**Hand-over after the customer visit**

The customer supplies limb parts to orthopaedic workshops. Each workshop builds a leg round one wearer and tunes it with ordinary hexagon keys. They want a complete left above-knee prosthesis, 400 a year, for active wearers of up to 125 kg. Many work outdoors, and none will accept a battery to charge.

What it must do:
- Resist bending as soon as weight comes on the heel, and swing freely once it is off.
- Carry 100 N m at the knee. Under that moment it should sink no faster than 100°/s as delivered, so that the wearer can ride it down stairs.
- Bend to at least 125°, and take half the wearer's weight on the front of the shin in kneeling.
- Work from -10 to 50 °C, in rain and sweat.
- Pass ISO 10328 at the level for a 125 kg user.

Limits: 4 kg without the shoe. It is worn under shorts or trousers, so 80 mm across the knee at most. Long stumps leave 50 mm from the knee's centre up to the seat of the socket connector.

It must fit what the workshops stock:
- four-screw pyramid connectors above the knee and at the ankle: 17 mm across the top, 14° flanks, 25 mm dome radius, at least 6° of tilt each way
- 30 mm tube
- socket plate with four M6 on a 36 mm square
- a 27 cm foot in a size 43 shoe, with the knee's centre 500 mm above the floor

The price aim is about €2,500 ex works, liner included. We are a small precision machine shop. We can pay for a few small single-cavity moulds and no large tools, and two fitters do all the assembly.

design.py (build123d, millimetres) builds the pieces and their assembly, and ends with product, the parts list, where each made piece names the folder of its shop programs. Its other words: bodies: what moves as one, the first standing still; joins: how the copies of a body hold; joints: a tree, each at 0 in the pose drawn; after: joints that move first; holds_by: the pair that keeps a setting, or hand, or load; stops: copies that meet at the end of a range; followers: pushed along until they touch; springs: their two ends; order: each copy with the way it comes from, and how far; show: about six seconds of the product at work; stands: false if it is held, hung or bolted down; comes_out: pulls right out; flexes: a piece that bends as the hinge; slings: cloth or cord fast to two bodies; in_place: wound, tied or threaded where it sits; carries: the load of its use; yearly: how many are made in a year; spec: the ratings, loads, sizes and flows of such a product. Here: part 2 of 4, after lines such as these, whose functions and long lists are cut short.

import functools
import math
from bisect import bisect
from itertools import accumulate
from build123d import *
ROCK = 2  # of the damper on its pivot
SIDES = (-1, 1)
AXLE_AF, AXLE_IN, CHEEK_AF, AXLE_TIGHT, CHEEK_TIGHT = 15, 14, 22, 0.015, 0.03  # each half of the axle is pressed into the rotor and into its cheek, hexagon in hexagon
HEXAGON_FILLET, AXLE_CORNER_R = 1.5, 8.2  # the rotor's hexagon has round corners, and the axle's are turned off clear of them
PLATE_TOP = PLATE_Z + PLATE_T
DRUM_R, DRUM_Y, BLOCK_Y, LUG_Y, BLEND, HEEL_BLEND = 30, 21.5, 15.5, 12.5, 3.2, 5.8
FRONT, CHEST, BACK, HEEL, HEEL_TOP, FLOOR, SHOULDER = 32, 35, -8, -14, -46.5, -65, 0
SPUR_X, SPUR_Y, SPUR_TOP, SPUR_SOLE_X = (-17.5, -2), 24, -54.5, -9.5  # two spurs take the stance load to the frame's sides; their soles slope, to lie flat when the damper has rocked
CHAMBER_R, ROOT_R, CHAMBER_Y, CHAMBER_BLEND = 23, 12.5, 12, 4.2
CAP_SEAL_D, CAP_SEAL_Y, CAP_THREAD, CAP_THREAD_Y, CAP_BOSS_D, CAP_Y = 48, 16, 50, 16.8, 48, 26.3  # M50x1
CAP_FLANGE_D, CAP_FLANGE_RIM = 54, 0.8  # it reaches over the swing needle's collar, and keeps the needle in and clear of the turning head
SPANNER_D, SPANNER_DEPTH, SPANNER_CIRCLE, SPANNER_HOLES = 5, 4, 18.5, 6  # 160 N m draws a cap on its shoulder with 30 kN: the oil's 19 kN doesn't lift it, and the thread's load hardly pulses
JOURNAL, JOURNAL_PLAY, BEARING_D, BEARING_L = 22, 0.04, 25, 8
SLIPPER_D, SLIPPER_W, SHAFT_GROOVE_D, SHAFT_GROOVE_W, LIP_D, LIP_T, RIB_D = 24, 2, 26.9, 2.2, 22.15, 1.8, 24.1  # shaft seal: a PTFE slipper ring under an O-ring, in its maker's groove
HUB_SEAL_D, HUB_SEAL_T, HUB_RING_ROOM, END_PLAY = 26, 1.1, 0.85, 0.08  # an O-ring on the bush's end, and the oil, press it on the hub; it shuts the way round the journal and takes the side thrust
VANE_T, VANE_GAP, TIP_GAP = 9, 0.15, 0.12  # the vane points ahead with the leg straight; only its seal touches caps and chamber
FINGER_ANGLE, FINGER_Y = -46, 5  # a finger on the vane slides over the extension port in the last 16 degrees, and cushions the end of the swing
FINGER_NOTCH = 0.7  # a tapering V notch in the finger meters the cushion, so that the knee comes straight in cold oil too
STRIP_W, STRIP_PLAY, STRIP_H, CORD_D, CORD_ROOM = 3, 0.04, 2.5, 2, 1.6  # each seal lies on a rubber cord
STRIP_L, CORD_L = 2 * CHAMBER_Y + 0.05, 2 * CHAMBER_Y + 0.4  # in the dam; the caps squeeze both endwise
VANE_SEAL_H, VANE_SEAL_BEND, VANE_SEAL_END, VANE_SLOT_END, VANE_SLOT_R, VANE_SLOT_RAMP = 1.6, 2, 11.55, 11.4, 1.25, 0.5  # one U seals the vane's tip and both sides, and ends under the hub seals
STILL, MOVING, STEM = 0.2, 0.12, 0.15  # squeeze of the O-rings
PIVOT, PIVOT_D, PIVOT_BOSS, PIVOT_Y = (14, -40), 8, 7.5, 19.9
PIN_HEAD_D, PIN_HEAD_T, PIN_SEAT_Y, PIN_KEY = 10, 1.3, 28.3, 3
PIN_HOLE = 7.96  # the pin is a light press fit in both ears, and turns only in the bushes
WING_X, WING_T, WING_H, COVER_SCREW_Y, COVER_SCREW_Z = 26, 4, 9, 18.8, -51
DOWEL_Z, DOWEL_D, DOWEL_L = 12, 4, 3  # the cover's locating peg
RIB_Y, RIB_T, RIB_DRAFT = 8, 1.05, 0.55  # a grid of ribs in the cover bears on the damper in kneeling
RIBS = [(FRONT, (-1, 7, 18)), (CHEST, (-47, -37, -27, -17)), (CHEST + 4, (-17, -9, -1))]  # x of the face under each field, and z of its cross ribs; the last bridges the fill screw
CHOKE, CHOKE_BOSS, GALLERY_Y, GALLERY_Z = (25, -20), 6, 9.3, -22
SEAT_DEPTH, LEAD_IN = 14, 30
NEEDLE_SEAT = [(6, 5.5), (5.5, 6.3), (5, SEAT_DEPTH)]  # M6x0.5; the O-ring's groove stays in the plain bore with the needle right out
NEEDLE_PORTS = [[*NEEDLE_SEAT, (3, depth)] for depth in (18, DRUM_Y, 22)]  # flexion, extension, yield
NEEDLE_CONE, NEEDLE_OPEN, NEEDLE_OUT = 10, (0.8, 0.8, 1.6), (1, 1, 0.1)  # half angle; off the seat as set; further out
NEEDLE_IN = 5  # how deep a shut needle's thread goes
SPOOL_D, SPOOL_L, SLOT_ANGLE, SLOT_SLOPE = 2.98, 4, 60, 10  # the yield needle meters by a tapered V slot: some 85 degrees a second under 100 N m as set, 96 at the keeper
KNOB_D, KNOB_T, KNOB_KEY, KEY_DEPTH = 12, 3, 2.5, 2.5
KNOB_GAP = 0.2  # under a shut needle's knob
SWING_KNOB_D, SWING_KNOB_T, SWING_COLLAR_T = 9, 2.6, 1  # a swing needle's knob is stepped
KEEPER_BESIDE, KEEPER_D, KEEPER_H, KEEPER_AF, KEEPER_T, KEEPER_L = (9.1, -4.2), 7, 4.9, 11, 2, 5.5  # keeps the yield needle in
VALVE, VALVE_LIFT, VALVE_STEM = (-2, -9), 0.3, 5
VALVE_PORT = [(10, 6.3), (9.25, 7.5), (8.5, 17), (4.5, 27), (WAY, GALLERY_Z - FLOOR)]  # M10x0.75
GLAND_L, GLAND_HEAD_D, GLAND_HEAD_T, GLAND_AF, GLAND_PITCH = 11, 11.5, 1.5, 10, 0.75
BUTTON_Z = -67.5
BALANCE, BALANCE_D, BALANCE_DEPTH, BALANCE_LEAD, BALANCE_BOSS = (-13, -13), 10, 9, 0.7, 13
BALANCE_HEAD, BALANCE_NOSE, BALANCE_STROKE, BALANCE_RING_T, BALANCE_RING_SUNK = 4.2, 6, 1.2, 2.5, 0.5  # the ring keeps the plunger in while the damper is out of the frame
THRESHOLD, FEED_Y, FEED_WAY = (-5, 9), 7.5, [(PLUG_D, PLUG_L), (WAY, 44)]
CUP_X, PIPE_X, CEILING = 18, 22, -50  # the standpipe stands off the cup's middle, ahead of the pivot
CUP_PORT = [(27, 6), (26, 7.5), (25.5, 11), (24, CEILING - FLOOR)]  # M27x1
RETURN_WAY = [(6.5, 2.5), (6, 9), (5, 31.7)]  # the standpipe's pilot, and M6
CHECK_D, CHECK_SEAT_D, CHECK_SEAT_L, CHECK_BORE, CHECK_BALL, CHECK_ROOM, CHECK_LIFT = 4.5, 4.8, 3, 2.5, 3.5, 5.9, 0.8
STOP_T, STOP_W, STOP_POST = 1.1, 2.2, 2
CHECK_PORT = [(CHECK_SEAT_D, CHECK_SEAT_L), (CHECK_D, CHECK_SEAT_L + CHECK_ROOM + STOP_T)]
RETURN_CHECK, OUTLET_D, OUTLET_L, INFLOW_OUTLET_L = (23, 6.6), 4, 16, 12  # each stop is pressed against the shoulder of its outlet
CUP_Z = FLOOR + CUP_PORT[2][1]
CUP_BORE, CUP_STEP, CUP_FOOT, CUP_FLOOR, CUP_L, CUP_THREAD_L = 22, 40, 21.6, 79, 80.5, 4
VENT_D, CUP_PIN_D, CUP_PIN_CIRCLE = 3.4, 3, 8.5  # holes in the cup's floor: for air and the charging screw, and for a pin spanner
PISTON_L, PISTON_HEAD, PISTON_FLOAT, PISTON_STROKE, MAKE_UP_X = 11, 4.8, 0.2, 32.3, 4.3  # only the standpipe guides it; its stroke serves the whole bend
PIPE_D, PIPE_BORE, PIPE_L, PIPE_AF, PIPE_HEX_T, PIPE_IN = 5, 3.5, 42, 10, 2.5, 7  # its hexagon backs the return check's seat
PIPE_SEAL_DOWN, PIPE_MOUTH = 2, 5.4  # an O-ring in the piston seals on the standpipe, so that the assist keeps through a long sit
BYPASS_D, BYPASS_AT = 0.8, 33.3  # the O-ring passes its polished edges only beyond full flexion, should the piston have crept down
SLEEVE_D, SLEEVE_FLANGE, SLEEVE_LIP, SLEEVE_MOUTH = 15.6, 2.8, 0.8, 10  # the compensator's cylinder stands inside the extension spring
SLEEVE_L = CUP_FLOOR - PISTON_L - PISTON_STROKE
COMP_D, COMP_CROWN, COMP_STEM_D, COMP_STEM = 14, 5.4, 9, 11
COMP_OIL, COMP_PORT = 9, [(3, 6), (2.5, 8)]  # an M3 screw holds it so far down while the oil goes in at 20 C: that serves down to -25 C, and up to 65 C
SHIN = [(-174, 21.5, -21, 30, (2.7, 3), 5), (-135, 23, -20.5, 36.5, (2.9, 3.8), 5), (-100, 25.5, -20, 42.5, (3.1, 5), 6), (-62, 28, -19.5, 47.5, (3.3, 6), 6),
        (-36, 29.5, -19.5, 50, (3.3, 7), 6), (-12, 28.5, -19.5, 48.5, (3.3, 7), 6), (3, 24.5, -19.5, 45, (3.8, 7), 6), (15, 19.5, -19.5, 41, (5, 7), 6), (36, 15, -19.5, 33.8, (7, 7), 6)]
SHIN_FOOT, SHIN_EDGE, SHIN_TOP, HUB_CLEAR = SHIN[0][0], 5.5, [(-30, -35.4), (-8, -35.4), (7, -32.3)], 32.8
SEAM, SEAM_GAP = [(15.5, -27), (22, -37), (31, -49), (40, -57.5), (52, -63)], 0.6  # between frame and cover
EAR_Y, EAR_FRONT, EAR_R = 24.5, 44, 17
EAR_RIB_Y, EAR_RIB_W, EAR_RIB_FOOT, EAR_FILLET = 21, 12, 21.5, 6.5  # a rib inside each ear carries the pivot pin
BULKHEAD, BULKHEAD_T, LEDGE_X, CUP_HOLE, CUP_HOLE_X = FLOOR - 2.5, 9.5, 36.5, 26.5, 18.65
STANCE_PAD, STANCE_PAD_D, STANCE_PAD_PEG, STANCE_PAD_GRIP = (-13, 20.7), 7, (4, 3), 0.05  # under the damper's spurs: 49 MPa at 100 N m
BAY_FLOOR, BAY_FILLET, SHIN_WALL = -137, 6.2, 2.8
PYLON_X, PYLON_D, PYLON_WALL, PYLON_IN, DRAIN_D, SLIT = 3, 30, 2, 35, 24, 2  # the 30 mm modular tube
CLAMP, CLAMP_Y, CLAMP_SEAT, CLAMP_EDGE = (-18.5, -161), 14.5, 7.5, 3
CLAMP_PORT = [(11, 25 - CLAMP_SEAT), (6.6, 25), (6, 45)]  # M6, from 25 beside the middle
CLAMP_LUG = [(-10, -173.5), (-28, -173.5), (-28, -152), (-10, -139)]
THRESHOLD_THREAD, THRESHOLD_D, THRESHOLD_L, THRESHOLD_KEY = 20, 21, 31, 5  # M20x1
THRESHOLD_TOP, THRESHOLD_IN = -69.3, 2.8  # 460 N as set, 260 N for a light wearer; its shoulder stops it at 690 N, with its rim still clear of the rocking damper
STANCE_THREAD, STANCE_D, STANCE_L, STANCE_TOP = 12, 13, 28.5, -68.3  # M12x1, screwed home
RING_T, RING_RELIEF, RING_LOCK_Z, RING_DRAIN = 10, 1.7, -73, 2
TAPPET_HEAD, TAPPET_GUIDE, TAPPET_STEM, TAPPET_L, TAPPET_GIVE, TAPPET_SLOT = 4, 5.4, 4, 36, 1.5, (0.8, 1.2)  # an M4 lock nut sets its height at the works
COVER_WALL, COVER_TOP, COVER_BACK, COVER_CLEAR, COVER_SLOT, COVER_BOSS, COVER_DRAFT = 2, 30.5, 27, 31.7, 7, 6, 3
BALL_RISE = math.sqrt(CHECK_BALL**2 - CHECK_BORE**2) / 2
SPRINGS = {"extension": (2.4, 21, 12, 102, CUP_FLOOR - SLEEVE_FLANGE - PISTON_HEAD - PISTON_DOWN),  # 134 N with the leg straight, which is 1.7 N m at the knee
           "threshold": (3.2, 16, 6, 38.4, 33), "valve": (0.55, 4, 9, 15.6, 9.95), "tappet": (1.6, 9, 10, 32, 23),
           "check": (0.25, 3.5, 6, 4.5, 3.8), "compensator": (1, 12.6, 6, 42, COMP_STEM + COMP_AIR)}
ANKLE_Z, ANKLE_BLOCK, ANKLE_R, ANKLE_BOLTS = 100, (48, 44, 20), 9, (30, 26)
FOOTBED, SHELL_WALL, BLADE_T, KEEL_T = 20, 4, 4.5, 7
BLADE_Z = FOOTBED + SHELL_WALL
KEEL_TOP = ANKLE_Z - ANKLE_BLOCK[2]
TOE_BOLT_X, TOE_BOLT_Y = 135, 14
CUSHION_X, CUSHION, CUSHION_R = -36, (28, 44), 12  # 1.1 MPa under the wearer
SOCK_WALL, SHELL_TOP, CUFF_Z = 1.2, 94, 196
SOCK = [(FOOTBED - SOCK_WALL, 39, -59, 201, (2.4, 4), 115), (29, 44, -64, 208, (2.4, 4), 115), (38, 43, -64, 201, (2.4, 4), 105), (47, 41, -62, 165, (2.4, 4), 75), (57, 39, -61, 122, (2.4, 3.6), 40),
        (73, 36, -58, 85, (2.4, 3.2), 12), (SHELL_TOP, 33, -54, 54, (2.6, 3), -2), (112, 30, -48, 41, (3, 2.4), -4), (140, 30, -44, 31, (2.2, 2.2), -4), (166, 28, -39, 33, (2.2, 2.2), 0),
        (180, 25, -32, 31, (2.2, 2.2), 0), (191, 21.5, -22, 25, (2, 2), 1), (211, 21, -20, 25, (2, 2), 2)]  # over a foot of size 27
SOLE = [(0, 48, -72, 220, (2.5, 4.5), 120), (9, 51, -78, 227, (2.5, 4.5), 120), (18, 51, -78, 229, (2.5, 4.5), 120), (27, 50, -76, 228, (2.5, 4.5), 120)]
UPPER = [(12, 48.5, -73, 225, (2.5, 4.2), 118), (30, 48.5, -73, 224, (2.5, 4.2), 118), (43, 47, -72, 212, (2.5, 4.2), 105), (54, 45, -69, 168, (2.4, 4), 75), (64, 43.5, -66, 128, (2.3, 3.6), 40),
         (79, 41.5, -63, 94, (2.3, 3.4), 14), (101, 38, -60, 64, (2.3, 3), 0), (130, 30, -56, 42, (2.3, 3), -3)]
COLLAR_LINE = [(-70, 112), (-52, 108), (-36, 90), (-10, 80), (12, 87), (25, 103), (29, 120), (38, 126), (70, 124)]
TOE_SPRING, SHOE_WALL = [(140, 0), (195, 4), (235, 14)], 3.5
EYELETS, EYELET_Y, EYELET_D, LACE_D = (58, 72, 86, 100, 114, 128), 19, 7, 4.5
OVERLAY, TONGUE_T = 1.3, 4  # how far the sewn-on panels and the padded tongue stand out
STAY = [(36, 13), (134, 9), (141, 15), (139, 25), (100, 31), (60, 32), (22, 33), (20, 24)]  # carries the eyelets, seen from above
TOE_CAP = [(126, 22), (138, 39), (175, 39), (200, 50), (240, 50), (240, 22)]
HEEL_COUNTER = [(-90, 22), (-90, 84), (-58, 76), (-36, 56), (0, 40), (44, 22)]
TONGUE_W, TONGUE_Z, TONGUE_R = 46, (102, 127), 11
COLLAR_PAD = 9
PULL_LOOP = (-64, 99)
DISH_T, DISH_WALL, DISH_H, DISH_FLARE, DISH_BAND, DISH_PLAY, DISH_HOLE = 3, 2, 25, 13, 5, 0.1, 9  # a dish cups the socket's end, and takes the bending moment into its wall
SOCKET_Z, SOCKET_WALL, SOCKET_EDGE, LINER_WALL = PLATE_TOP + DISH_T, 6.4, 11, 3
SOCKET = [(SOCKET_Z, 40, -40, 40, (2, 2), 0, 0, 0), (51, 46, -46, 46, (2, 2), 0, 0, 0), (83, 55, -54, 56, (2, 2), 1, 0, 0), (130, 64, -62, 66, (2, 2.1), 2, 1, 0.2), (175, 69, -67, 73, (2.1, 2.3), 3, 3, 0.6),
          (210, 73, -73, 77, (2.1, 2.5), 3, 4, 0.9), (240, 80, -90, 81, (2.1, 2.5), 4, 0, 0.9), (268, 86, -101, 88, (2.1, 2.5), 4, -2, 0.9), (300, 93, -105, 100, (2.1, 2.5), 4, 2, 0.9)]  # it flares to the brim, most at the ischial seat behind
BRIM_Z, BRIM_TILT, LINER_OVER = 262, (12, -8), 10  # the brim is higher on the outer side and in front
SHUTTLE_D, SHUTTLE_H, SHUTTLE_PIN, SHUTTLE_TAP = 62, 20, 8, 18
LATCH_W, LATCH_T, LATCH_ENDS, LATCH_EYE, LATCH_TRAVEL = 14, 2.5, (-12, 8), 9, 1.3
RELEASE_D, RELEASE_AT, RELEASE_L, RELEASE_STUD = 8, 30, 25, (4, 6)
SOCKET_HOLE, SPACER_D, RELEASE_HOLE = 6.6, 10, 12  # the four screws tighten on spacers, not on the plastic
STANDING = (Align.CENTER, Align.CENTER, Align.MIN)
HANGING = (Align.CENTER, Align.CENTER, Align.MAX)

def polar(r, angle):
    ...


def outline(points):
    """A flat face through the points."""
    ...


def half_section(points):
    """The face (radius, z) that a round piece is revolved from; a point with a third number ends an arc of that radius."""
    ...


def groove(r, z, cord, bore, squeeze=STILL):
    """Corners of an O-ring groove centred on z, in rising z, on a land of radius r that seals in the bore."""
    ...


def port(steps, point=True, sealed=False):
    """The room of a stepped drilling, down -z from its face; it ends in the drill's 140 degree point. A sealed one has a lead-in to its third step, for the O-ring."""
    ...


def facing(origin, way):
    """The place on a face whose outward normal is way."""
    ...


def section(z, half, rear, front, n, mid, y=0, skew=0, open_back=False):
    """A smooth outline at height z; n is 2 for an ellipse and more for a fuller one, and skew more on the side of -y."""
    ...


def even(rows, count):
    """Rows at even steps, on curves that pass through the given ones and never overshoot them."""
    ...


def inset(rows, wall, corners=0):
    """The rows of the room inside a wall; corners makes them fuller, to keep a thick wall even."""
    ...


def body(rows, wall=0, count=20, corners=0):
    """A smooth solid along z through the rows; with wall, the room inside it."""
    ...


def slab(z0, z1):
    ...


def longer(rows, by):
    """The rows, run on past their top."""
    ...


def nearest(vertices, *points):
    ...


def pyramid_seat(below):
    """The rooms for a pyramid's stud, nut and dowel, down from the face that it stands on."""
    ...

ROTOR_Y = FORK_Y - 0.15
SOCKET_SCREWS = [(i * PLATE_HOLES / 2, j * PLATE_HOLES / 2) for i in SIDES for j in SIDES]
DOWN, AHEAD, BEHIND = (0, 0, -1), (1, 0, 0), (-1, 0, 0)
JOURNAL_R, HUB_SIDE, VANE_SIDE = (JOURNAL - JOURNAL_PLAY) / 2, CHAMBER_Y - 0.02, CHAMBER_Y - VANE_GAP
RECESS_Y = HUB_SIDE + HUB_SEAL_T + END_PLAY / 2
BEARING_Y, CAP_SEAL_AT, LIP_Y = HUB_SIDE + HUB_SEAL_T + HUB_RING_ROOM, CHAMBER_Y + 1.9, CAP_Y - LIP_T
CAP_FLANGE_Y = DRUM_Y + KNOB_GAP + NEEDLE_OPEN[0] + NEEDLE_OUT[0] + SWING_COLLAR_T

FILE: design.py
SIDE_CAP = [(HUB_SEAL_D / 2, CHAMBER_Y), (CAP_SEAL_D / 2 - 0.2, CHAMBER_Y), (CAP_SEAL_D / 2 - 0.03, CHAMBER_Y + 0.3), *groove(CAP_SEAL_D / 2 - 0.03, CAP_SEAL_AT, 1.5, CAP_SEAL_D), (CAP_SEAL_D / 2 - 0.03, CAP_THREAD_Y + 0.2),
            (CAP_THREAD / 2 - 0.6, CAP_THREAD_Y + 0.2), (CAP_THREAD / 2, CAP_THREAD_Y + 0.8), (CAP_THREAD / 2, DRUM_Y), (CAP_BOSS_D / 2, DRUM_Y),
            (CAP_BOSS_D / 2, CAP_FLANGE_Y), (CAP_FLANGE_D / 2, CAP_FLANGE_Y), (CAP_FLANGE_D / 2, CAP_FLANGE_Y + CAP_FLANGE_RIM), (CAP_BOSS_D / 2, CAP_Y),
            (LIP_D / 2, CAP_Y), (LIP_D / 2, LIP_Y), (SHAFT_GROOVE_D / 2, LIP_Y), (SHAFT_GROOVE_D / 2, LIP_Y - SHAFT_GROOVE_W), (RIB_D / 2, LIP_Y - SHAFT_GROOVE_W), (RIB_D / 2, BEARING_Y + BEARING_L),
            (BEARING_D / 2, BEARING_Y + BEARING_L), (BEARING_D / 2, RECESS_Y + 0.5), (BEARING_D / 2 + 0.15, RECESS_Y), (HUB_SEAL_D / 2, RECESS_Y)]


def make_side_cap():
    with BuildPart() as cap:
        revolve(half_section(SIDE_CAP), Axis.Z)
        with Locations((0, 0, CAP_Y)), PolarLocations(SPANNER_CIRCLE, SPANNER_HOLES):
            add(port([(SPANNER_D, SPANNER_DEPTH)]), mode=Mode.SUBTRACT)  # for a pin spanner
    return cap.part


HUB_SEAL = [(JOURNAL_R + 0.1, 0), (HUB_SEAL_D / 2, 0), (HUB_SEAL_D / 2, HUB_SEAL_T), (JOURNAL_R + 0.1, HUB_SEAL_T)]


def make_hub_seal():
    with BuildPart() as seal:
        revolve(half_section(HUB_SEAL), Axis.Z)
    return seal.part


JOURNAL_END = [(JOURNAL_R - 0.5, ROTOR_Y), (JOURNAL_R, ROTOR_Y - 1)]  # leads into the shaft seal and the head's fork


def rotor_outline(finger=False):
    with BuildSketch() as rotor:
        Circle(ROOT_R - TIP_GAP)
        Rectangle(CHAMBER_R + 1, VANE_T, align=(Align.MIN, Align.CENTER))
        if finger:
            Polygon((0, 0), polar(2 * CHAMBER_R, FINGER_ANGLE), (2 * CHAMBER_R, 0), align=None)
        fillet(nearest(rotor.vertices(), (ROOT_R - 1, VANE_T / 2), polar(ROOT_R, FINGER_ANGLE) if finger else (ROOT_R - 1, -VANE_T / 2)), CHAMBER_BLEND)
        Circle(CHAMBER_R - TIP_GAP, mode=Mode.INTERSECT)
    return rotor.sketch


def rotor_hexagon():
    with BuildSketch() as bore:
        RegularPolygon(AXLE_AF / 2, 6, major_radius=False)
        fillet(bore.vertices(), HEXAGON_FILLET)
    return bore.sketch


VANE_SEAL_TIP = CHAMBER_R - 0.05  # its edges lie on the chamber's wall
VANE_SLOT_X, VANE_SLOT_Y = VANE_SEAL_TIP - VANE_SEAL_H - CORD_ROOM, CHAMBER_Y - VANE_SEAL_H - CORD_ROOM
FINGER_NOTCH_AT = Rot(0, 0, FINGER_ANGLE) * Pos(CHAMBER_R - TIP_GAP - FINGER_NOTCH, 0, -GALLERY_Y)


def make_rotor():
    width = STRIP_W + STRIP_PLAY
    with BuildPart() as rotor:
        revolve(half_section([(0, ROTOR_Y), *JOURNAL_END, *[(r, -z) for r, z in JOURNAL_END[::-1]], (0, -ROTOR_Y)]), Axis.Z)
        Cylinder(ROOT_R - TIP_GAP, 2 * HUB_SIDE)
        extrude(rotor_outline(), VANE_SIDE, both=True)
        extrude(Pos(0, 0, -VANE_SIDE) * rotor_outline(True), VANE_SIDE - FINGER_Y, (0, 0, 1))
        with Locations((VANE_SLOT_X, 0)):
            Box(VANE_T, width, 2 * CHAMBER_Y, align=(Align.MIN, Align.CENTER, Align.CENTER), mode=Mode.SUBTRACT)
        for side in SIDES:  # the slot runs on down both sides, over a ramp for the cord
            with BuildSketch(Plane.YZ, mode=Mode.PRIVATE) as slot:
                with Locations((0, side * (VANE_SLOT_Y + width))):
                    RectangleRounded(width, 2 * width, VANE_SLOT_R)
            extrude(Pos(VANE_SLOT_END, 0) * slot.sketch, CHAMBER_R, AHEAD, mode=Mode.SUBTRACT)
            extrude(Pos(VANE_SLOT_X - VANE_SLOT_RAMP, 0) * slot.sketch, 2 * VANE_SLOT_RAMP, Vector(1, 0, -side).normalized(), mode=Mode.SUBTRACT)
        with BuildSketch(Plane(FINGER_NOTCH_AT * Plane.XZ.location)):
            Polygon((0, 0), (1, -1), (1, 1), align=None)
        extrude(amount=VANE_T, both=True, mode=Mode.SUBTRACT)
        extrude(rotor_hexagon(), ROTOR_Y, both=True, mode=Mode.SUBTRACT)
    return rotor.part


def vane_seal_outline():
    with BuildSketch() as u:
        with Locations((VANE_SEAL_END, 0)):
            Rectangle(VANE_SEAL_TIP - VANE_SEAL_END, 2 * CHAMBER_Y, align=(Align.MIN, Align.CENTER))
            Rectangle(VANE_SEAL_TIP - VANE_SEAL_END - VANE_SEAL_H, 2 * (CHAMBER_Y - VANE_SEAL_H), align=(Align.MIN, Align.CENTER), mode=Mode.SUBTRACT)
        fillet(u.vertices().group_by(Axis.X)[1], VANE_SEAL_BEND)
    return u.sketch


def make_vane_seal():
    with BuildPart() as seal:
        extrude(Plane.XZ * vane_seal_outline(), STRIP_W / 2, both=True)
    return seal.part


def make_dam_seal():
    with BuildPart() as strip:
        Box(STRIP_H, STRIP_W, STRIP_L)
    return strip.part


YIELD_KNOB = [(KNOB_D / 2, 0), (KNOB_D / 2, KNOB_T - 0.3), (KNOB_D / 2 - 0.3, KNOB_T), (0, KNOB_T)]
SWING_KNOB = [(KNOB_D / 2, 0), (KNOB_D / 2, SWING_COLLAR_T), (SWING_KNOB_D / 2, SWING_COLLAR_T), (SWING_KNOB_D / 2, SWING_KNOB_T - 0.3), (SWING_KNOB_D / 2 - 0.3, SWING_KNOB_T), (0, SWING_KNOB_T)]


def needle_stem(lift, seal, head):
    """A needle from its seal up, as set: z = 0 at the port's face."""
    end, knob = lift - NEEDLE_IN, lift + KNOB_GAP
    return [(2.47, seal - 1.4), *groove(2.47, seal, 1, NEEDLE_SEAT[2][0]), (2.47, end), (3, end + 0.6), (3, knob - 1), (2.6, knob - 1), (2.6, knob),
            *[(r, knob + z) for r, z in head]]


NEEDLE_SEALS = (-9, -9, -8.3)
NEEDLE_POINT = [(round(NEEDLE_PORTS[0][-1][0] / 2 + (z + SEAT_DEPTH - NEEDLE_OPEN[0]) * math.tan(math.radians(NEEDLE_CONE)), 3), z) for z in (-15.5, -12)]
NEEDLE = [(0, NEEDLE_POINT[0][1]), *NEEDLE_POINT, (NEEDLE_POINT[1][0], NEEDLE_SEALS[0] - 1.4), *needle_stem(NEEDLE_OPEN[0], NEEDLE_SEALS[0], SWING_KNOB)]
SPOOL_TOP = NEEDLE_OPEN[2] - SEAT_DEPTH - 0.01  # a cone above the spool shuts the seat
YIELD_NEEDLE = [(0, SPOOL_TOP - SPOOL_L), (SPOOL_D / 2 - 0.2, SPOOL_TOP - SPOOL_L), (SPOOL_D / 2, SPOOL_TOP - SPOOL_L + 0.4), (SPOOL_D / 2, SPOOL_TOP), (SPOOL_D / 2 + 0.4, SPOOL_TOP + 0.4),
                (SPOOL_D / 2 + 0.4, NEEDLE_SEALS[2] - 1.4), *needle_stem(NEEDLE_OPEN[2], NEEDLE_SEALS[2], YIELD_KNOB)]


def keyed_needle(section):
    top = section[-1][1]
    with BuildPart() as needle:
        revolve(half_section(section), Axis.Z)
        with BuildSketch(Plane.XY.offset(top)):
            RegularPolygon(KNOB_KEY / 2 + 0.03, 6, major_radius=False)
        extrude(amount=-KEY_DEPTH, mode=Mode.SUBTRACT)
        with Locations((0, 0, top)):
            add(port([(KNOB_KEY + 0.1, KEY_DEPTH + 1)]), mode=Mode.SUBTRACT)  # room for the broach's chips
    return needle.part


def make_needle():
    return keyed_needle(NEEDLE)


def make_yield_needle():
    with BuildPart() as needle:
        add(keyed_needle(YIELD_NEEDLE))
        with BuildSketch(Plane(Pos(SPOOL_D / 2, 0, SPOOL_TOP) * Rot(0, SLOT_SLOPE, 0))):
            Polygon((0, 0), polar(2, -SLOT_ANGLE / 2), polar(2, SLOT_ANGLE / 2), align=None)
        extrude(amount=-SPOOL_L - 1, mode=Mode.SUBTRACT)
    return needle.part


KEEPER = [(0, -KEEPER_L), (2, -KEEPER_L), (2.5, 0.5 - KEEPER_L), (2.5, -1.2), (1.95, -1.2), (1.95, 0), (KEEPER_D / 2, 0), (KEEPER_D / 2, KEEPER_H), (6.5, KEEPER_H),
          (6.5, KEEPER_H + KEEPER_T - 0.6), (KEEPER_AF / 2 - 0.1, KEEPER_H + KEEPER_T), (0, KEEPER_H + KEEPER_T)]


def make_needle_keeper():
    with BuildPart() as keeper:
        with BuildSketch():
            RegularPolygon(KEEPER_AF / 2, 6, major_radius=False)
        extrude(amount=10, both=True)
        revolve(half_section(KEEPER), Axis.Z, mode=Mode.INTERSECT)
    return keeper.part


VALVE_Z = FLOOR + GLAND_L  # the poppet rests on its gland
VALVE_SEAT = VALVE_PORT[2][1] - GLAND_L - VALVE_LIFT  # where its cone is as wide as the seat
VALVE_SEAL_AT = -4.5
THROAT = VALVE_PORT[3][0] / 2
STANCE_VALVE = [(0, BUTTON_Z - VALVE_Z), (VALVE_STEM / 2 - 0.5, BUTTON_Z - VALVE_Z), (VALVE_STEM / 2 - 0.02, BUTTON_Z - VALVE_Z + 0.8), *groove(VALVE_STEM / 2 - 0.02, VALVE_SEAL_AT, 1, VALVE_STEM, STEM), (VALVE_STEM / 2 - 0.02, 0),
                (THROAT + 1, 0), (THROAT + 1, VALVE_SEAT - 1), (THROAT - 0.35, VALVE_SEAT + 0.35), (1.35, VALVE_SEAT + 0.35), (1.1, VALVE_SEAT + 2), (0, VALVE_SEAT + 2)]


def make_stance_valve():
    with BuildPart() as valve:
        revolve(half_section(STANCE_VALVE), Axis.Z)
    return valve.part


GLAND_SEAL_AT, GLAND_THREAD = 9.2, (5, 1.2)
GLAND = [(VALVE_STEM / 2, -GLAND_HEAD_T), (GLAND_HEAD_D / 2, -GLAND_HEAD_T), (GLAND_HEAD_D / 2, 0), (4.45, 0), (4.45, GLAND_THREAD[1]), (5, GLAND_THREAD[1]), (5, GLAND_THREAD[0] - 0.5), (4.5, GLAND_THREAD[0]), (4.22, GLAND_THREAD[0]),
         *groove(4.22, GLAND_SEAL_AT, 1, VALVE_PORT[2][0]), (4.22, GLAND_L - 0.3), (3.95, GLAND_L), (VALVE_STEM / 2 + 0.3, GLAND_L), (VALVE_STEM / 2, GLAND_L - 0.6)]


def make_valve_gland():
    with BuildPart() as gland:
        revolve(half_section(GLAND), Axis.Z)
        Box(GLAND_AF, GLAND_HEAD_D + 1, 3 * GLAND_L, mode=Mode.INTERSECT)
    return gland.part


BALANCE_L, BALANCE_R, NOSE_R = FLOOR + BALANCE_DEPTH - BALANCE_STROKE - BULKHEAD, BALANCE_D / 2 - 0.04, BALANCE_NOSE / 2 - 0.05
BALANCE_SEAL_AT = BALANCE_L - BALANCE_HEAD / 2
BALANCE_PLUNGER = [(0, 0), (NOSE_R - 0.4, 0), (NOSE_R, 0.4), (NOSE_R, BALANCE_L - BALANCE_HEAD), (BALANCE_R, BALANCE_L - BALANCE_HEAD), *groove(BALANCE_R, BALANCE_SEAL_AT, 1.5, BALANCE_D, STEM),
                   (BALANCE_R, BALANCE_L - 0.3), (BALANCE_R - 0.3, BALANCE_L), (0, BALANCE_L)]
PLUNGER_RING = [(BALANCE_NOSE / 2, 0), (BALANCE_D / 2 + 0.015, 0), (BALANCE_D / 2 + 0.015, BALANCE_RING_T - 0.4), (BALANCE_D / 2 - 0.1, BALANCE_RING_T), (BALANCE_NOSE / 2, BALANCE_RING_T)]


def make_balance_plunger():
    with BuildPart() as plunger:
        revolve(half_section(BALANCE_PLUNGER), Axis.Z)
    return plunger.part


def make_plunger_ring():
    with BuildPart() as ring:
        revolve(half_section(PLUNGER_RING), Axis.Z)
    return ring.part


CHECK_SEAT = [(CHECK_BORE / 2, 0), (CHECK_SEAT_D / 2 - 0.1, 0), (CHECK_SEAT_D / 2 + 0.025, 0.5), (CHECK_SEAT_D / 2 + 0.025, CHECK_SEAT_L - 0.5), (CHECK_SEAT_D / 2 - 0.1, CHECK_SEAT_L), (CHECK_BORE / 2, CHECK_SEAT_L)]


def make_check_seat():
    with BuildPart() as seat:
        revolve(half_section(CHECK_SEAT), Axis.Z)
    return seat.part


POST_L = round(CHECK_ROOM - BALL_RISE - CHECK_BALL / 2 - CHECK_LIFT, 2)
CHECK_STOP = [(0, -POST_L), (STOP_POST / 2, -POST_L), (STOP_POST / 2, 0), (CHECK_D / 2 + 0.025, 0), (CHECK_D / 2 + 0.025, STOP_T - 0.5), (CHECK_D / 2 - 0.1, STOP_T), (0, STOP_T)]


def make_check_stop():
    """Carries the spring, and stops the ball before the coils close; the oil passes its flats."""
    with BuildPart() as stop:
        revolve(half_section(CHECK_STOP), Axis.Z)
        Box(STOP_W, 2 * CHECK_D, 2 * CHECK_D, mode=Mode.INTERSECT)
    return stop.part


CUP_THREAD, CUP_PILOT, CUP_SEAL_AT = CUP_PORT[0][0] / 2, CUP_PORT[2][0] / 2 - 0.03, -1.7
CUP_THREAD_Z = (FLOOR - CUP_Z + CUP_THREAD_L, FLOOR - CUP_Z)
CUP_OUTSIDE = [(CUP_FOOT / 2 - 0.2, -CUP_L), (CUP_FOOT / 2 + 1, -CUP_L + 1.2), (CUP_FOOT / 2 + 1, -CUP_STEP - 4), (CUP_BORE / 2 + 1.2, -CUP_STEP - 2), (CUP_BORE / 2 + 1.2, CUP_THREAD_Z[1] - 0.7), (CUP_THREAD, CUP_THREAD_Z[1]),
               (CUP_THREAD, CUP_THREAD_Z[0] - 0.7), (CUP_PILOT, CUP_THREAD_Z[0]), *groove(CUP_PILOT, CUP_SEAL_AT, 1, CUP_PORT[2][0]), (CUP_PILOT, -0.3), (CUP_PILOT - 0.2, 0)]
SPRING_CUP = [*CUP_OUTSIDE, (CUP_BORE / 2 + 0.4, 0), (CUP_BORE / 2, -1), (CUP_BORE / 2, -CUP_STEP), (CUP_FOOT / 2, -CUP_STEP - 1), (CUP_FOOT / 2, -CUP_FLOOR), (VENT_D / 2, -CUP_FLOOR), (VENT_D / 2, -CUP_L)]
CUP_PINS = [facing((0, side * CUP_PIN_CIRCLE, -CUP_L), DOWN) for side in SIDES]


def make_spring_cup():
    with BuildPart() as cup:
        revolve(half_section(SPRING_CUP), Axis.Z)
        with Locations(CUP_PINS):
            Cylinder(CUP_PIN_D / 2, CUP_L - CUP_FLOOR, align=HANGING, mode=Mode.SUBTRACT)
    return cup.part


PISTON_R, PISTON_SEAL_AT, PIPE_AT = CUP_BORE / 2 - PISTON_FLOAT, PISTON_L - PISTON_HEAD / 2, Pos(PIPE_X - CUP_X, 0)
PISTON = [(0, 0), (SLEEVE_D / 2 - 0.4, 0), (SLEEVE_D / 2, 0.4), (SLEEVE_D / 2, PISTON_L - PISTON_HEAD), (PISTON_R, PISTON_L - PISTON_HEAD), *groove(PISTON_R, PISTON_SEAL_AT, 2, CUP_BORE, MOVING), (PISTON_R, PISTON_L), (0, PISTON_L)]
PISTON_GUIDE, PIPE_SEAL_AT, PIPE_SEAL_R = PIPE_D + 0.05, PISTON_L - PIPE_SEAL_DOWN, PIPE_D / 2 + (1 - STEM) * 1.5
PISTON_BORE = [(PISTON_GUIDE / 2, 0), (PISTON_GUIDE / 2, PIPE_SEAL_AT - 1), (PIPE_SEAL_R, PIPE_SEAL_AT - 1), (PIPE_SEAL_R, PIPE_SEAL_AT + 1), (PIPE_MOUTH / 2, PIPE_SEAL_AT + 1), (PIPE_MOUTH / 2, PISTON_L)]


def make_assist_piston():
    with BuildPart() as piston:
        revolve(half_section(PISTON), Axis.Z)
        revolve(PIPE_AT * half_section([(0, 0), *PISTON_BORE, (0, PISTON_L)]), Axis(PIPE_AT.position, (0, 0, 1)), mode=Mode.SUBTRACT)
        with Locations(facing((-MAKE_UP_X, 0, 0), DOWN)):
            add(port([*CHECK_PORT, (OUTLET_D, PISTON_L)], False), mode=Mode.SUBTRACT)
    return piston.part


PIPE_COLLAR = CEILING - CUP_Z
PIPE_PILOT, PIPE_THREAD, PIPE_TOP = RETURN_WAY[0][0] / 2 - 0.01, RETURN_WAY[1][0], PIPE_COLLAR + PIPE_IN
STANDPIPE = [(PIPE_BORE / 2, -PIPE_L), (PIPE_D / 2 - 0.3, -PIPE_L), (PIPE_D / 2, -PIPE_L + 0.6), (PIPE_D / 2, 0), (3.5, 0), (3.5, PIPE_COLLAR - PIPE_HEX_T), (6, PIPE_COLLAR - PIPE_HEX_T), (6, PIPE_COLLAR),
             (PIPE_PILOT, PIPE_COLLAR), (PIPE_PILOT, PIPE_COLLAR + 1.2), (PIPE_THREAD / 2, PIPE_COLLAR + 1.45), (PIPE_THREAD / 2, PIPE_TOP - 0.6), (PIPE_THREAD / 2 - 0.6, PIPE_TOP), (PIPE_BORE / 2, PIPE_TOP)]


def make_standpipe():
    with BuildPart() as pipe:
        with BuildSketch():
            RegularPolygon(PIPE_AF / 2, 6, major_radius=False)
        extrude(amount=PIPE_L, both=True)
        revolve(half_section(STANDPIPE), Axis.Z, mode=Mode.INTERSECT)
        with Locations((0, 0, -BYPASS_AT)):
            Cylinder(BYPASS_D / 2, 10, rotation=(0, 90, 0), mode=Mode.SUBTRACT)
    return pipe.part


FLANGE_R, SLEEVE_SEAL_AT = CUP_FOOT / 2 - 0.04, SLEEVE_FLANGE / 2
COMP_SLEEVE = [(COMP_D / 2 + 0.4, 0), (FLANGE_R - 0.3, 0), (FLANGE_R, 0.3), *groove(FLANGE_R, SLEEVE_SEAL_AT, 1, CUP_FOOT), (FLANGE_R, SLEEVE_FLANGE), (SLEEVE_D / 2, SLEEVE_FLANGE), (SLEEVE_D / 2, SLEEVE_L - 0.4),
               (SLEEVE_D / 2 - 0.4, SLEEVE_L), (SLEEVE_MOUTH / 2, SLEEVE_L), (SLEEVE_MOUTH / 2, SLEEVE_L - SLEEVE_LIP), (COMP_D / 2, SLEEVE_L - SLEEVE_LIP), (COMP_D / 2, 1)]


def make_compensator_sleeve():
    """The extension spring holds its flange on the cup's floor, and its top stops the assist piston."""
    with BuildPart() as sleeve:
        revolve(half_section(COMP_SLEEVE), Axis.Z)
    return sleeve.part


COMP_L, COMP_R, COMP_SEAL_AT = COMP_STEM + COMP_CROWN, COMP_D / 2 - 0.07, COMP_STEM + COMP_CROWN / 2
COMP_PISTON = [(0, 0), (COMP_STEM_D / 2 - 0.5, 0), (COMP_STEM_D / 2, 0.5), (COMP_STEM_D / 2, COMP_STEM), (COMP_R, COMP_STEM), *groove(COMP_R, COMP_SEAL_AT, 1.5, COMP_D, MOVING), (COMP_R, COMP_L - 0.4), (COMP_R - 0.4, COMP_L), (0, COMP_L)]

def make_compensator_piston():
    with BuildPart() as piston:
        revolve(half_section(COMP_PISTON), Axis.Z)
        add(facing((0, 0, 0), DOWN) * port(COMP_PORT), mode=Mode.SUBTRACT)
    return piston.part


def coil(name):
    wire, outer, _, _, fitted = SPRINGS[name]
    with BuildPart() as spring:
        Cylinder(outer / 2, fitted, align=STANDING)
        Cylinder(outer / 2 - wire, fitted, align=STANDING, mode=Mode.SUBTRACT)
    return spring.part


def make_extension_spring():
    return coil("extension")


def make_threshold_spring():
    return coil("threshold")


def make_valve_spring():
    return coil("valve")


def make_tappet_spring():
    return coil("tappet")


def make_check_spring():
    return coil("check")


def make_compensator_spring():
    return coil("compensator")


# ---------------------------------------------------------------- shin

@functools.cache
def shin_skin():
    """Frame and cover are cut from this one shape."""
    return body(SHIN, count=24)


def seam(gap=0):
    """The line between frame and cover, moved toward the cover by gap."""
    return Edge.make_spline([Vector(x + 0.8 * gap, z + 0.6 * gap) for x, z in SEAM])


def frame_top_outline():
    """What is cut off the frame, seen from the side."""
    with BuildSketch() as above:
        with BuildLine():
            add(seam())
            Polyline(SEAM[-1], (60, SEAM[-1][1]), (60, 40), (-30, 40), *SHIN_TOP, SEAM[0])
        make_face()
        with Locations((-0.7, -0.6)):  # the hub sinks back as the damper rocks
            Circle(HUB_CLEAR)
        fillet(nearest(above.vertices(), SHIN_TOP[1]), 30)
    return above.sketch


def ear_outline():
    with BuildSketch() as room:
        with Locations((EAR_FRONT, 0)):
            RectangleRounded(100, 2 * EAR_Y, EAR_R, align=(Align.MAX, Align.CENTER))
        for side in SIDES:
            rib = [(PIVOT[0] + w / 2, side * y) for w, y in ((-EAR_RIB_FOOT, EAR_Y), (-EAR_RIB_W, EAR_RIB_Y), (EAR_RIB_W, EAR_RIB_Y), (EAR_RIB_FOOT, EAR_Y))]
            add(outline(rib), mode=Mode.SUBTRACT)
            fillet(nearest(room.vertices(), rib[0], rib[-1]), EAR_FILLET)
    return room.sketch


@functools.cache
def bay():
    """The open back of the frame, below its bulkhead."""
    top = BULKHEAD - BULKHEAD_T
    rows = [(z, half, rear, front, n, SHIN[2][5]) for z, half, rear, front, n, *_ in inset(even(SHIN, 24), SHIN_WALL) if BAY_FLOOR - 15 < z < top + 15]
    with BuildPart() as room:
        add(Solid.make_loft([section(*r, open_back=True) for r in rows]))
        extrude(room.faces().filter_by(Plane.YZ)[0] if room.faces().filter_by(Plane.YZ) else room.faces().sort_by(Axis.X)[0], 40, BEHIND)
        add(slab(BAY_FLOOR, top), mode=Mode.INTERSECT)
        fillet([e for e in room.edges() if e.bounding_box().size.Z < 0.01 and e.bounding_box().max.X > 0 and e.bounding_box().size.X > 1], BAY_FILLET)
    return room.part


def clamp_lug():
    with BuildPart() as lug:
        with BuildSketch(Plane.XZ) as side:
            Polygon(*CLAMP_LUG, align=None)
            fillet(nearest(side.vertices(), *CLAMP_LUG[1:3]), 8)
        extrude(amount=CLAMP_Y, both=True)
        fillet([e for e in lug.edges() if abs(abs(e.center().Y) - CLAMP_Y) < 0.01 and e.center().X < CLAMP_LUG[0][0] - 1], CLAMP_EDGE)
    return lug.part


STANCE_PADS = [Pos(STANCE_PAD[0], side * STANCE_PAD[1], BULKHEAD) for side in SIDES]
STANCE_PAD_T = round(PIVOT[1] + (FLOOR - PIVOT[1]) * math.cos(math.radians(ROCK)) + (SPUR_SOLE_X - PIVOT[0]) * math.sin(math.radians(ROCK)) - BULKHEAD, 2)
PEG_R = (STANCE_PAD_PEG[0] + STANCE_PAD_GRIP) / 2
STANCE_PAD_SECTION = [(0, -STANCE_PAD_PEG[1]), (PEG_R - 0.3, -STANCE_PAD_PEG[1]), (PEG_R, 0.5 - STANCE_PAD_PEG[1]), (PEG_R, 0), (STANCE_PAD_D / 2, 0), (STANCE_PAD_D / 2, STANCE_PAD_T), (0, STANCE_PAD_T)]


def make_stance_pad():
    with BuildPart() as pad:
        revolve(half_section(STANCE_PAD_SECTION), Axis.Z)
    return pad.part


def make_shin_frame():
    with BuildPart() as frame:
        add(shin_skin())
        fillet(frame.faces().sort_by(Axis.Z)[0].edges(), SHIN_EDGE)
        extrude(Plane.XZ * frame_top_outline(), 40, both=True, mode=Mode.SUBTRACT)
        add(clamp_lug())
        extrude(Plane.XY.offset(FLOOR) * ear_outline(), 50, mode=Mode.SUBTRACT)
        with BuildSketch(Plane.XY.offset(BULKHEAD)) as step:  # leaves the ledge that the damper's nose rests on
            add(ear_outline())
            with Locations((LEDGE_X, 0)):
                Rectangle(20, 60, align=(Align.MIN, Align.CENTER), mode=Mode.SUBTRACT)
            fillet(step.vertices().group_by(Axis.X)[-1], EAR_FILLET)
        extrude(amount=FLOOR - BULKHEAD + 1, mode=Mode.SUBTRACT)
        add(bay(), mode=Mode.SUBTRACT)
        for at, d in (((CUP_HOLE_X, 0), CUP_HOLE), (THRESHOLD, THRESHOLD_THREAD), (VALVE, STANCE_THREAD)):
            with Locations((*at, FLOOR)):
                Cylinder(d / 2, BULKHEAD_T + 6, align=HANGING, mode=Mode.SUBTRACT)
        with Locations(STANCE_PADS):
            add(port([(STANCE_PAD_PEG[0], STANCE_PAD_PEG[1] + 1)]), mode=Mode.SUBTRACT)
        with Locations([facing((-25, y, RING_LOCK_Z), BEHIND) for _, y in (THRESHOLD, VALVE)]):
            add(port([(4, 20)], False), mode=Mode.SUBTRACT)  # M4
        with Locations(facing((PYLON_X, 0, SHIN_FOOT), DOWN)):
            add(port([(PYLON_D, PYLON_IN), (DRAIN_D, BAY_FLOOR - SHIN_FOOT + 2)], False), mode=Mode.SUBTRACT)
            Cone(PYLON_D / 2, PYLON_D / 2 + 0.5, 0.5, align=HANGING, mode=Mode.SUBTRACT)
        with Locations((CLAMP[0], 0, SHIN_FOOT)):
            Box(24, SLIT, BAY_FLOOR - SHIN_FOOT + 2, align=STANDING, mode=Mode.SUBTRACT)
        with Locations(facing((CLAMP[0], 25, CLAMP[1]), (0, 1, 0))):
            add(port(CLAMP_PORT, False), mode=Mode.SUBTRACT)
        for side in SIDES:
            with Locations(facing((PIVOT[0], side * 35, PIVOT[1]), (0, side, 0))):
                add(port([(PIN_HEAD_D + 0.2, 35 - PIN_SEAT_Y), (PIN_HOLE, 20)], False), mode=Mode.SUBTRACT)
    return frame.part


def cover_outline():
    """The cover, seen from the side; it runs on ahead of the skin."""
    with BuildSketch() as side:
        with BuildLine():
            edge = seam(SEAM_GAP).trim(0.05, 1)
            add(edge)
            Polyline(edge @ 1, (60, SEAM[-1][1]), (60, COVER_TOP - 6), (COVER_BACK + 2, COVER_TOP), (COVER_BACK, COVER_TOP), (COVER_BACK, 0), ((edge @ 0).X, -20), edge @ 0)
        make_face()
        Circle(COVER_CLEAR, mode=Mode.SUBTRACT)
        with Locations(Pos(*CHOKE) * Rot(0, 0, COVER_DRAFT) * Pos(-10, 0)):
            SlotCenterToCenter(20, 2 * COVER_SLOT, mode=Mode.SUBTRACT)  # round the swing needle
    return side.sketch


@functools.cache
def cover_room():
    """All that is taken from the skin to leave the cover."""
    with BuildSketch(Plane.XZ) as cut:
        with Locations((20, -20)):
            Rectangle(120, 130)
        add(cover_outline(), mode=Mode.SUBTRACT)
    with BuildPart() as hollow:
        add(body(SHIN, COVER_WALL, 24))
        extrude(cut.sketch, 40, both=True)
        for side in SIDES:
            with Locations(facing((WING_X + WING_T, side * COVER_SCREW_Y, COVER_SCREW_Z), AHEAD)):
                Cone(COVER_BOSS / 2 - 0.1, COVER_BOSS / 2 + 0.12, 20, align=STANDING, mode=Mode.SUBTRACT)
                Cone(1.2, 1.05, 12, align=STANDING)  # pilot for the screw
        for x, crossings in RIBS:
            low, high, face = crossings[0], crossings[-1], Plane.YZ.offset(x)
            with BuildSketch(face):
                with Locations([(y, (low + high) / 2) for y in (-RIB_Y, 0, RIB_Y)]):
                    Rectangle(RIB_T, high - low)
            extrude(amount=20, taper=-RIB_DRAFT, mode=Mode.SUBTRACT)
            with BuildSketch(face):
                with Locations([(0, z) for z in (crossings if x <= CHEST else crossings[1:-1])]):
                    Rectangle(2 * RIB_Y + 3 * RIB_T, RIB_T)
            extrude(amount=20, taper=-RIB_DRAFT, mode=Mode.SUBTRACT)
        with Locations(facing((FRONT - DOWEL_L, 0, DOWEL_Z), AHEAD)):
            Cone(DOWEL_D / 2 - 0.05, DOWEL_D / 2 + 0.15, 16, align=STANDING, mode=Mode.SUBTRACT)
            Cone(1.05, 0.9, 10.8, align=STANDING)
    return hollow.part


@functools.cache
def cover_skin():
    return shin_skin() & slab(-70, COVER_TOP + 3)


def make_front_cover():
    with BuildPart() as cover:
        add(cover_skin())
        add(cover_room(), mode=Mode.SUBTRACT)
    return cover.part


PIN_END = PIN_SEAT_Y + 0.05  # the screw tightens on the pin, not on the ears
PIVOT_PIN = [(0, -PIN_END), (PIVOT_D / 2 - 0.5, -PIN_END), (PIVOT_D / 2 - 0.01, -PIN_END + 1), (PIVOT_D / 2 - 0.01, PIN_SEAT_Y), (PIN_HEAD_D / 2, PIN_SEAT_Y), (PIN_HEAD_D / 2, PIN_SEAT_Y + PIN_HEAD_T - 0.3),
             (PIN_HEAD_D / 2 - 0.3, PIN_SEAT_Y + PIN_HEAD_T), (0, PIN_SEAT_Y + PIN_HEAD_T)]
PIN_PORT = [(5, 10), (4.2, 13)]  # M5


def make_pivot_pin():
    with BuildPart() as pin:
        revolve(half_section(PIVOT_PIN), Axis.Z)
        with Locations(facing((0, 0, -PIN_END), DOWN)):
            add(port(PIN_PORT), mode=Mode.SUBTRACT)
        with BuildSketch(Plane.XY.offset(PIN_SEAT_Y + PIN_HEAD_T)):
            RegularPolygon(PIN_KEY / 2 + 0.03, 6, major_radius=False)
        extrude(amount=-KEY_DEPTH, mode=Mode.SUBTRACT)
        with Locations((0, 0, PIN_SEAT_Y + PIN_HEAD_T)):
            add(port([(PIN_KEY + 0.1, KEY_DEPTH + 1)]), mode=Mode.SUBTRACT)  # room for the broach's chips
    return pin.part


def ring_outside(thread, d, length, shoulder):
    """A knurled body, and a thread above its shoulder."""
    root = thread / 2 - 0.68
    return [(d / 2 - 0.5, -length), (d / 2, -length + 0.5), (d / 2, -shoulder), (root, -shoulder), (root, RING_RELIEF - shoulder), (thread / 2, RING_RELIEF - shoulder), (thread / 2, -0.6), (thread / 2 - 0.6, 0)]


UNDER_BULKHEAD = BULKHEAD - BULKHEAD_T
THRESHOLD_SHOULDER, STANCE_SHOULDER = THRESHOLD_TOP + THRESHOLD_IN - UNDER_BULKHEAD, STANCE_TOP - UNDER_BULKHEAD
THRESHOLD_BORE, THRESHOLD_DEPTH = SPRINGS["threshold"][1] + 0.4, SPRINGS["threshold"][4] + THRESHOLD_TOP - FLOOR
SWAY_D = THRESHOLD_BORE + 1.3  # the spring's top follows the damper as it rocks
THRESHOLD_RING = [(0, -THRESHOLD_L), *ring_outside(THRESHOLD_THREAD, THRESHOLD_D, THRESHOLD_L, THRESHOLD_SHOULDER), (SWAY_D / 2, 0), (THRESHOLD_BORE / 2, -THRESHOLD_DEPTH), (0, -THRESHOLD_DEPTH)]
STANCE_BORE, STANCE_DEPTH, STANCE_HOLE = SPRINGS["tappet"][1] + 0.3, STANCE_TOP - BUTTON_Z + TAPPET_HEAD + SPRINGS["tappet"][4], TAPPET_STEM + 0.1
STANCE_RING = [(STANCE_HOLE / 2, -STANCE_L), *ring_outside(STANCE_THREAD, STANCE_D, STANCE_L, STANCE_SHOULDER), (STANCE_BORE / 2, 0), (STANCE_BORE / 2, -STANCE_DEPTH), (STANCE_HOLE / 2, -STANCE_DEPTH)]
STANCE_DRAIN = facing((-STANCE_D / 2, 0, RING_DRAIN / 2 + 0.2 - STANCE_DEPTH), BEHIND)


def make_threshold_ring():
    with BuildPart() as ring:
        revolve(half_section(THRESHOLD_RING), Axis.Z)
        with BuildSketch():
            RegularPolygon(THRESHOLD_KEY / 2 + 0.03, 6, major_radius=False)  # for a key; water drains through it
        extrude(amount=-THRESHOLD_L, mode=Mode.SUBTRACT)
    return ring.part


def make_stance_ring():
    with BuildPart() as ring:
        revolve(half_section(STANCE_RING), Axis.Z)
        with Locations(STANCE_DRAIN):
            Cylinder(RING_DRAIN / 2, STANCE_D / 2, align=HANGING, mode=Mode.SUBTRACT)
    return ring.part


TAPPET_R, TAPPET_STOP = STANCE_BORE / 2 - 0.05, TAPPET_HEAD + SPRINGS["tappet"][4] - TAPPET_GIVE
TAPPET = [(0, -TAPPET_L), (TAPPET_STEM / 2 - 0.4, -TAPPET_L), (TAPPET_STEM / 2, 0.4 - TAPPET_L), (TAPPET_STEM / 2, -TAPPET_STOP), (TAPPET_GUIDE / 2, -TAPPET_STOP), (TAPPET_GUIDE / 2, -TAPPET_HEAD),
          (TAPPET_R, -TAPPET_HEAD), (TAPPET_R, -0.3), (TAPPET_R - 0.3, 0), (0, 0)]
TAPPET_THREAD = (-TAPPET_L, -TAPPET_STOP - 2)


def make_tappet():
    """Its spring holds it up with 144 N: it shuts the stance valve against the oil, and then gives way to the rest of the damper's rock."""
    with BuildPart() as tappet:
        revolve(half_section(TAPPET), Axis.Z)
        with Locations((0, 0, -TAPPET_L)):
            Box(2 * TAPPET_STEM, *TAPPET_SLOT, align=STANDING, mode=Mode.SUBTRACT)  # holds it while the nut is set
    return tappet.part


# ---------------------------------------------------------------- foot

KEEL_BOLTS = [(i * ANKLE_BOLTS[0] / 2, j * ANKLE_BOLTS[1] / 2) for i in SIDES for j in SIDES]


def make_ankle_block():
    with BuildPart() as block:
        with BuildSketch():
            RectangleRounded(*ANKLE_BLOCK[:2], ANKLE_R)
        extrude(amount=-ANKLE_BLOCK[2])
        add(pyramid_seat(ANKLE_BLOCK[2]), mode=Mode.SUBTRACT)
        with Locations(KEEL_BOLTS):
            Hole(3)  # M6
    return block.part


def make_heel_cushion():
    height = KEEL_TOP - KEEL_T - BLADE_Z - BLADE_T
    with BuildPart() as cushion:
        with BuildSketch():
            RectangleRounded(*CUSHION, CUSHION_R)
        extrude(amount=height)
    return cushion.part


def blade_plan(rear, front, heel_w, toe_w):
    with BuildSketch() as plan:
        Polygon((rear, -heel_w / 2), (20, -heel_w / 2), (110, -toe_w / 2), (front, -toe_w / 2 + 4), (front, toe_w / 2 - 4), (110, toe_w / 2), (20, heel_w / 2), (rear, heel_w / 2), align=None)
        fillet(plan.vertices().group_by(Axis.X)[0], CUSHION_R)
        fillet(plan.vertices().group_by(Axis.X)[-1], heel_w / 2 - 3)
    return plan.sketch


def make_keel():
    toe = BLADE_Z + BLADE_T
    with BuildPart() as keel:
        with BuildSketch(Plane.XZ):
            with BuildLine():
                under = Spline((22, KEEL_TOP - KEEL_T), (122, toe), tangents=[(1, 0), (1, 0)], tangent_scalars=[0.6, 1])
                over = Spline((24, KEEL_TOP), (124, toe + 5), tangents=[(1, 0), (1, 0)], tangent_scalars=[0.6, 1])
                Polyline(under @ 0, (-60, KEEL_TOP - KEEL_T), (-60, KEEL_TOP), over @ 0)
                Polyline(under @ 1, (170, toe), (170, toe + 3), (150, toe + 5), over @ 1)
            make_face()
        extrude(amount=40, both=True)
        extrude(blade_plan(CUSHION_X - CUSHION[0] / 2, 165, CUSHION[1], 56), 100, mode=Mode.INTERSECT)
        with Locations(KEEL_BOLTS + [(TOE_BOLT_X, side * TOE_BOLT_Y) for side in SIDES]):
            Cylinder(3.3, 200, mode=Mode.SUBTRACT)
    return keel.part


def make_base_blade():
    with BuildPart() as blade:
        with BuildSketch(Plane.XZ):
            with BuildLine():
                arches = [Spline((-18, z), (40, z + 6), (105, z), tangents=[(1, 0), (1, 0)]) for z in (BLADE_Z, BLADE_Z + BLADE_T)]
                for end, x in ((0, -60), (1, 200)):
                    Polyline(arches[0] @ end, (x, BLADE_Z), (x, BLADE_Z + BLADE_T), arches[1] @ end)
            make_face()
        extrude(amount=40, both=True)
        extrude(blade_plan(-52, 188, 46, 62), 100, mode=Mode.INTERSECT)
        with Locations([facing((TOE_BOLT_X, side * TOE_BOLT_Y, BLADE_Z), DOWN) for side in SIDES]):
            CounterSinkHole(3.3, 6.72, BLADE_T, 90)
    return blade.part


@functools.cache
def inside_sock(wall):
    return body(SOCK, wall, 44)


def make_foot_shell():
    with BuildPart() as shell:
        add(inside_sock(SOCK_WALL) & slab(FOOTBED, SHELL_TOP))
        add(inside_sock(SOCK_WALL + SHELL_WALL - 1) & slab(BLADE_Z, SHELL_TOP + 5), mode=Mode.SUBTRACT)
    return shell.part


def make_sock():
    with BuildPart() as sock:
        add(inside_sock(0) & slab(0, SOCK[-1][0] - 1))
        add(inside_sock(SOCK_WALL) & slab(FOOTBED, CUFF_Z), mode=Mode.SUBTRACT)
        with Locations((0, 0, CUFF_Z)):
            Cylinder(PYLON_D / 2 - 0.4, 40, mode=Mode.SUBTRACT)  # the cuff is rolled in and hugs the pylon
    return sock.part


def collar_line(lower=0):
    """All above the shoe's opening, seen from the side."""
    line = [(x, z - lower) for x, z in COLLAR_LINE]
    with BuildSketch() as above:
        with BuildLine():
            Spline(*line)
            Polyline(line[0], (-90, line[0][1]), (-90, 150), (70, 150), line[-1])
        make_face()
    return above.sketch


def shoe_panels():
    """Toe cap, heel counter, collar and eyelet stays."""
    with BuildSketch(Plane.XZ) as side:
        add(collar_line(COLLAR_PAD))
        with Locations((STAY[-2][0] + 4, 0)):
            Rectangle(100, 400, align=(Align.MIN, Align.CENTER), mode=Mode.SUBTRACT)
        for corners in (TOE_CAP, HEEL_COUNTER):
            add(outline(corners))
    with BuildPart() as panels:
        extrude(side.sketch, 70, both=True)
        with BuildSketch(Plane.XY.offset(50)):
            for way in SIDES:
                add(outline([(x, way * y) for x, y in STAY]))
        extrude(amount=100, dir=(0, 0, 1))
        add(body(UPPER, -OVERLAY, 24), mode=Mode.INTERSECT)
    return panels.part


def make_shoe():
    upper = body(UPPER, count=24)

    def on_top(x, y, lift):
        return max((p for p, _ in upper.find_intersection_points(Axis((x, y, 200), DOWN))), key=lambda p: p.Z) + Vector(0.6, 0, 0.8) * lift

    with BuildPart() as shoe:
        with BuildSketch(Plane.YZ):
            with Locations((0, TONGUE_Z[0])):
                RectangleRounded(TONGUE_W, TONGUE_Z[1] - TONGUE_Z[0], TONGUE_R, align=(Align.CENTER, Align.MIN))
        extrude(amount=100)
        add(body(UPPER, -TONGUE_T, 24), mode=Mode.INTERSECT)
        add(upper)
        add(shoe_panels())
        with Locations([on_top(x - 2, side * (EYELET_Y + 2), 2.5) for x in EYELETS for side in SIDES]):
            Sphere(EYELET_D / 2, mode=Mode.SUBTRACT)
        for rear, front in zip(EYELETS, EYELETS[1:]):
            for side, lift in zip(SIDES, (1.5, 4.5)):  # the lace crosses over itself
                run = Edge.make_three_point_arc(on_top(rear, side * EYELET_Y, -1.5), on_top((rear + front) / 2, 0, lift), on_top(front - 3, -side * EYELET_Y, -1.5))
                add(Solid.sweep(Plane(run @ 0, z_dir=run % 0) * Face(Wire.make_circle(LACE_D / 2)), run))
        with BuildSketch(Plane.XZ):
            with Locations(PULL_LOOP):
                SlotOverall(22, 10, rotation=88)
                SlotOverall(18, 6, rotation=88, mode=Mode.SUBTRACT)
        extrude(amount=6, both=True)
        add(body(SOLE, count=6))
        add(body(longer(UPPER, 6), SHOE_WALL - 1, 24) & slab(FOOTBED - SOCK_WALL, 200), mode=Mode.SUBTRACT)
        with BuildSketch(Plane.XZ):
            add(collar_line())
            with BuildLine():
                ThreePointArc(*TOE_SPRING)
                Polyline(TOE_SPRING[0], *[(x, -5) for x, _ in TOE_SPRING[::2]], TOE_SPRING[-1])
            make_face()
        extrude(amount=70, both=True, mode=Mode.SUBTRACT)
    return shoe.part


# ---------------------------------------------------------------- socket

SHUTTLE_Z = SOCKET_Z + SOCKET_WALL
RELEASE_Z = SHUTTLE_Z + SHUTTLE_H / 2
LINER_Z = SHUTTLE_Z + SHUTTLE_H


BRIM = Pos(0, 0, BRIM_Z) * Rot(*BRIM_TILT, 0)
LATCH_Z = (SHUTTLE_H - LATCH_T) / 2
PLUNGER = facing((0, -RELEASE_AT, SHUTTLE_H / 2), (0, -1, 0))


def limb(wall):
    return body(SOCKET, wall, 26, corners=1.4)


def socket_shape(wall=0):
    """The socket's outside or, within its wall, the model of the limb that it is formed on."""
    with BuildPart() as shape:
        add(limb(wall) & slab(SOCKET_Z + wall, 400))
        fillet(shape.faces().sort_by(Axis.Z)[0].edges(), SOCKET_EDGE - wall)
    return shape.part


def make_socket():
    """The brim's edge is polished round at the fitting"""
    with BuildPart() as socket:
        add(socket_shape())
        add(socket_shape(SOCKET_WALL), mode=Mode.SUBTRACT)
        split(bisect_by=Plane(BRIM), keep=Keep.BOTTOM)
        with Locations([(x, y, SOCKET_Z) for x, y in SOCKET_SCREWS]):
            Cylinder(SPACER_D / 2, 3 * SOCKET_WALL, mode=Mode.SUBTRACT)
        with Locations(facing((0, -25, RELEASE_Z), (0, -1, 0))):
            Cylinder(RELEASE_HOLE / 2, 30, align=STANDING, mode=Mode.SUBTRACT)
    return socket.part


def dish_side(out, floor, top):
    """Corners of a floor, a round edge and a cone that lies so far outside the socket."""
    flare, edge = math.radians(DISH_FLARE), SOCKET_EDGE + out

    def cone(z):
        return SOCKET[0][1] + out / math.cos(flare) + (z - SOCKET_Z) * math.tan(flare), z

    return [(cone(floor)[0] - edge * math.tan(math.pi / 4 - flare / 2), floor), (*cone(floor + edge * (1 - math.sin(flare))), edge), cone(top)]


DISH_TOP = SOCKET_Z + DISH_H
DISH_OUTSIDE, DISH_INSIDE = dish_side(DISH_PLAY + DISH_WALL, PLATE_TOP, DISH_TOP - DISH_BAND), dish_side(DISH_PLAY, SOCKET_Z, DISH_TOP)
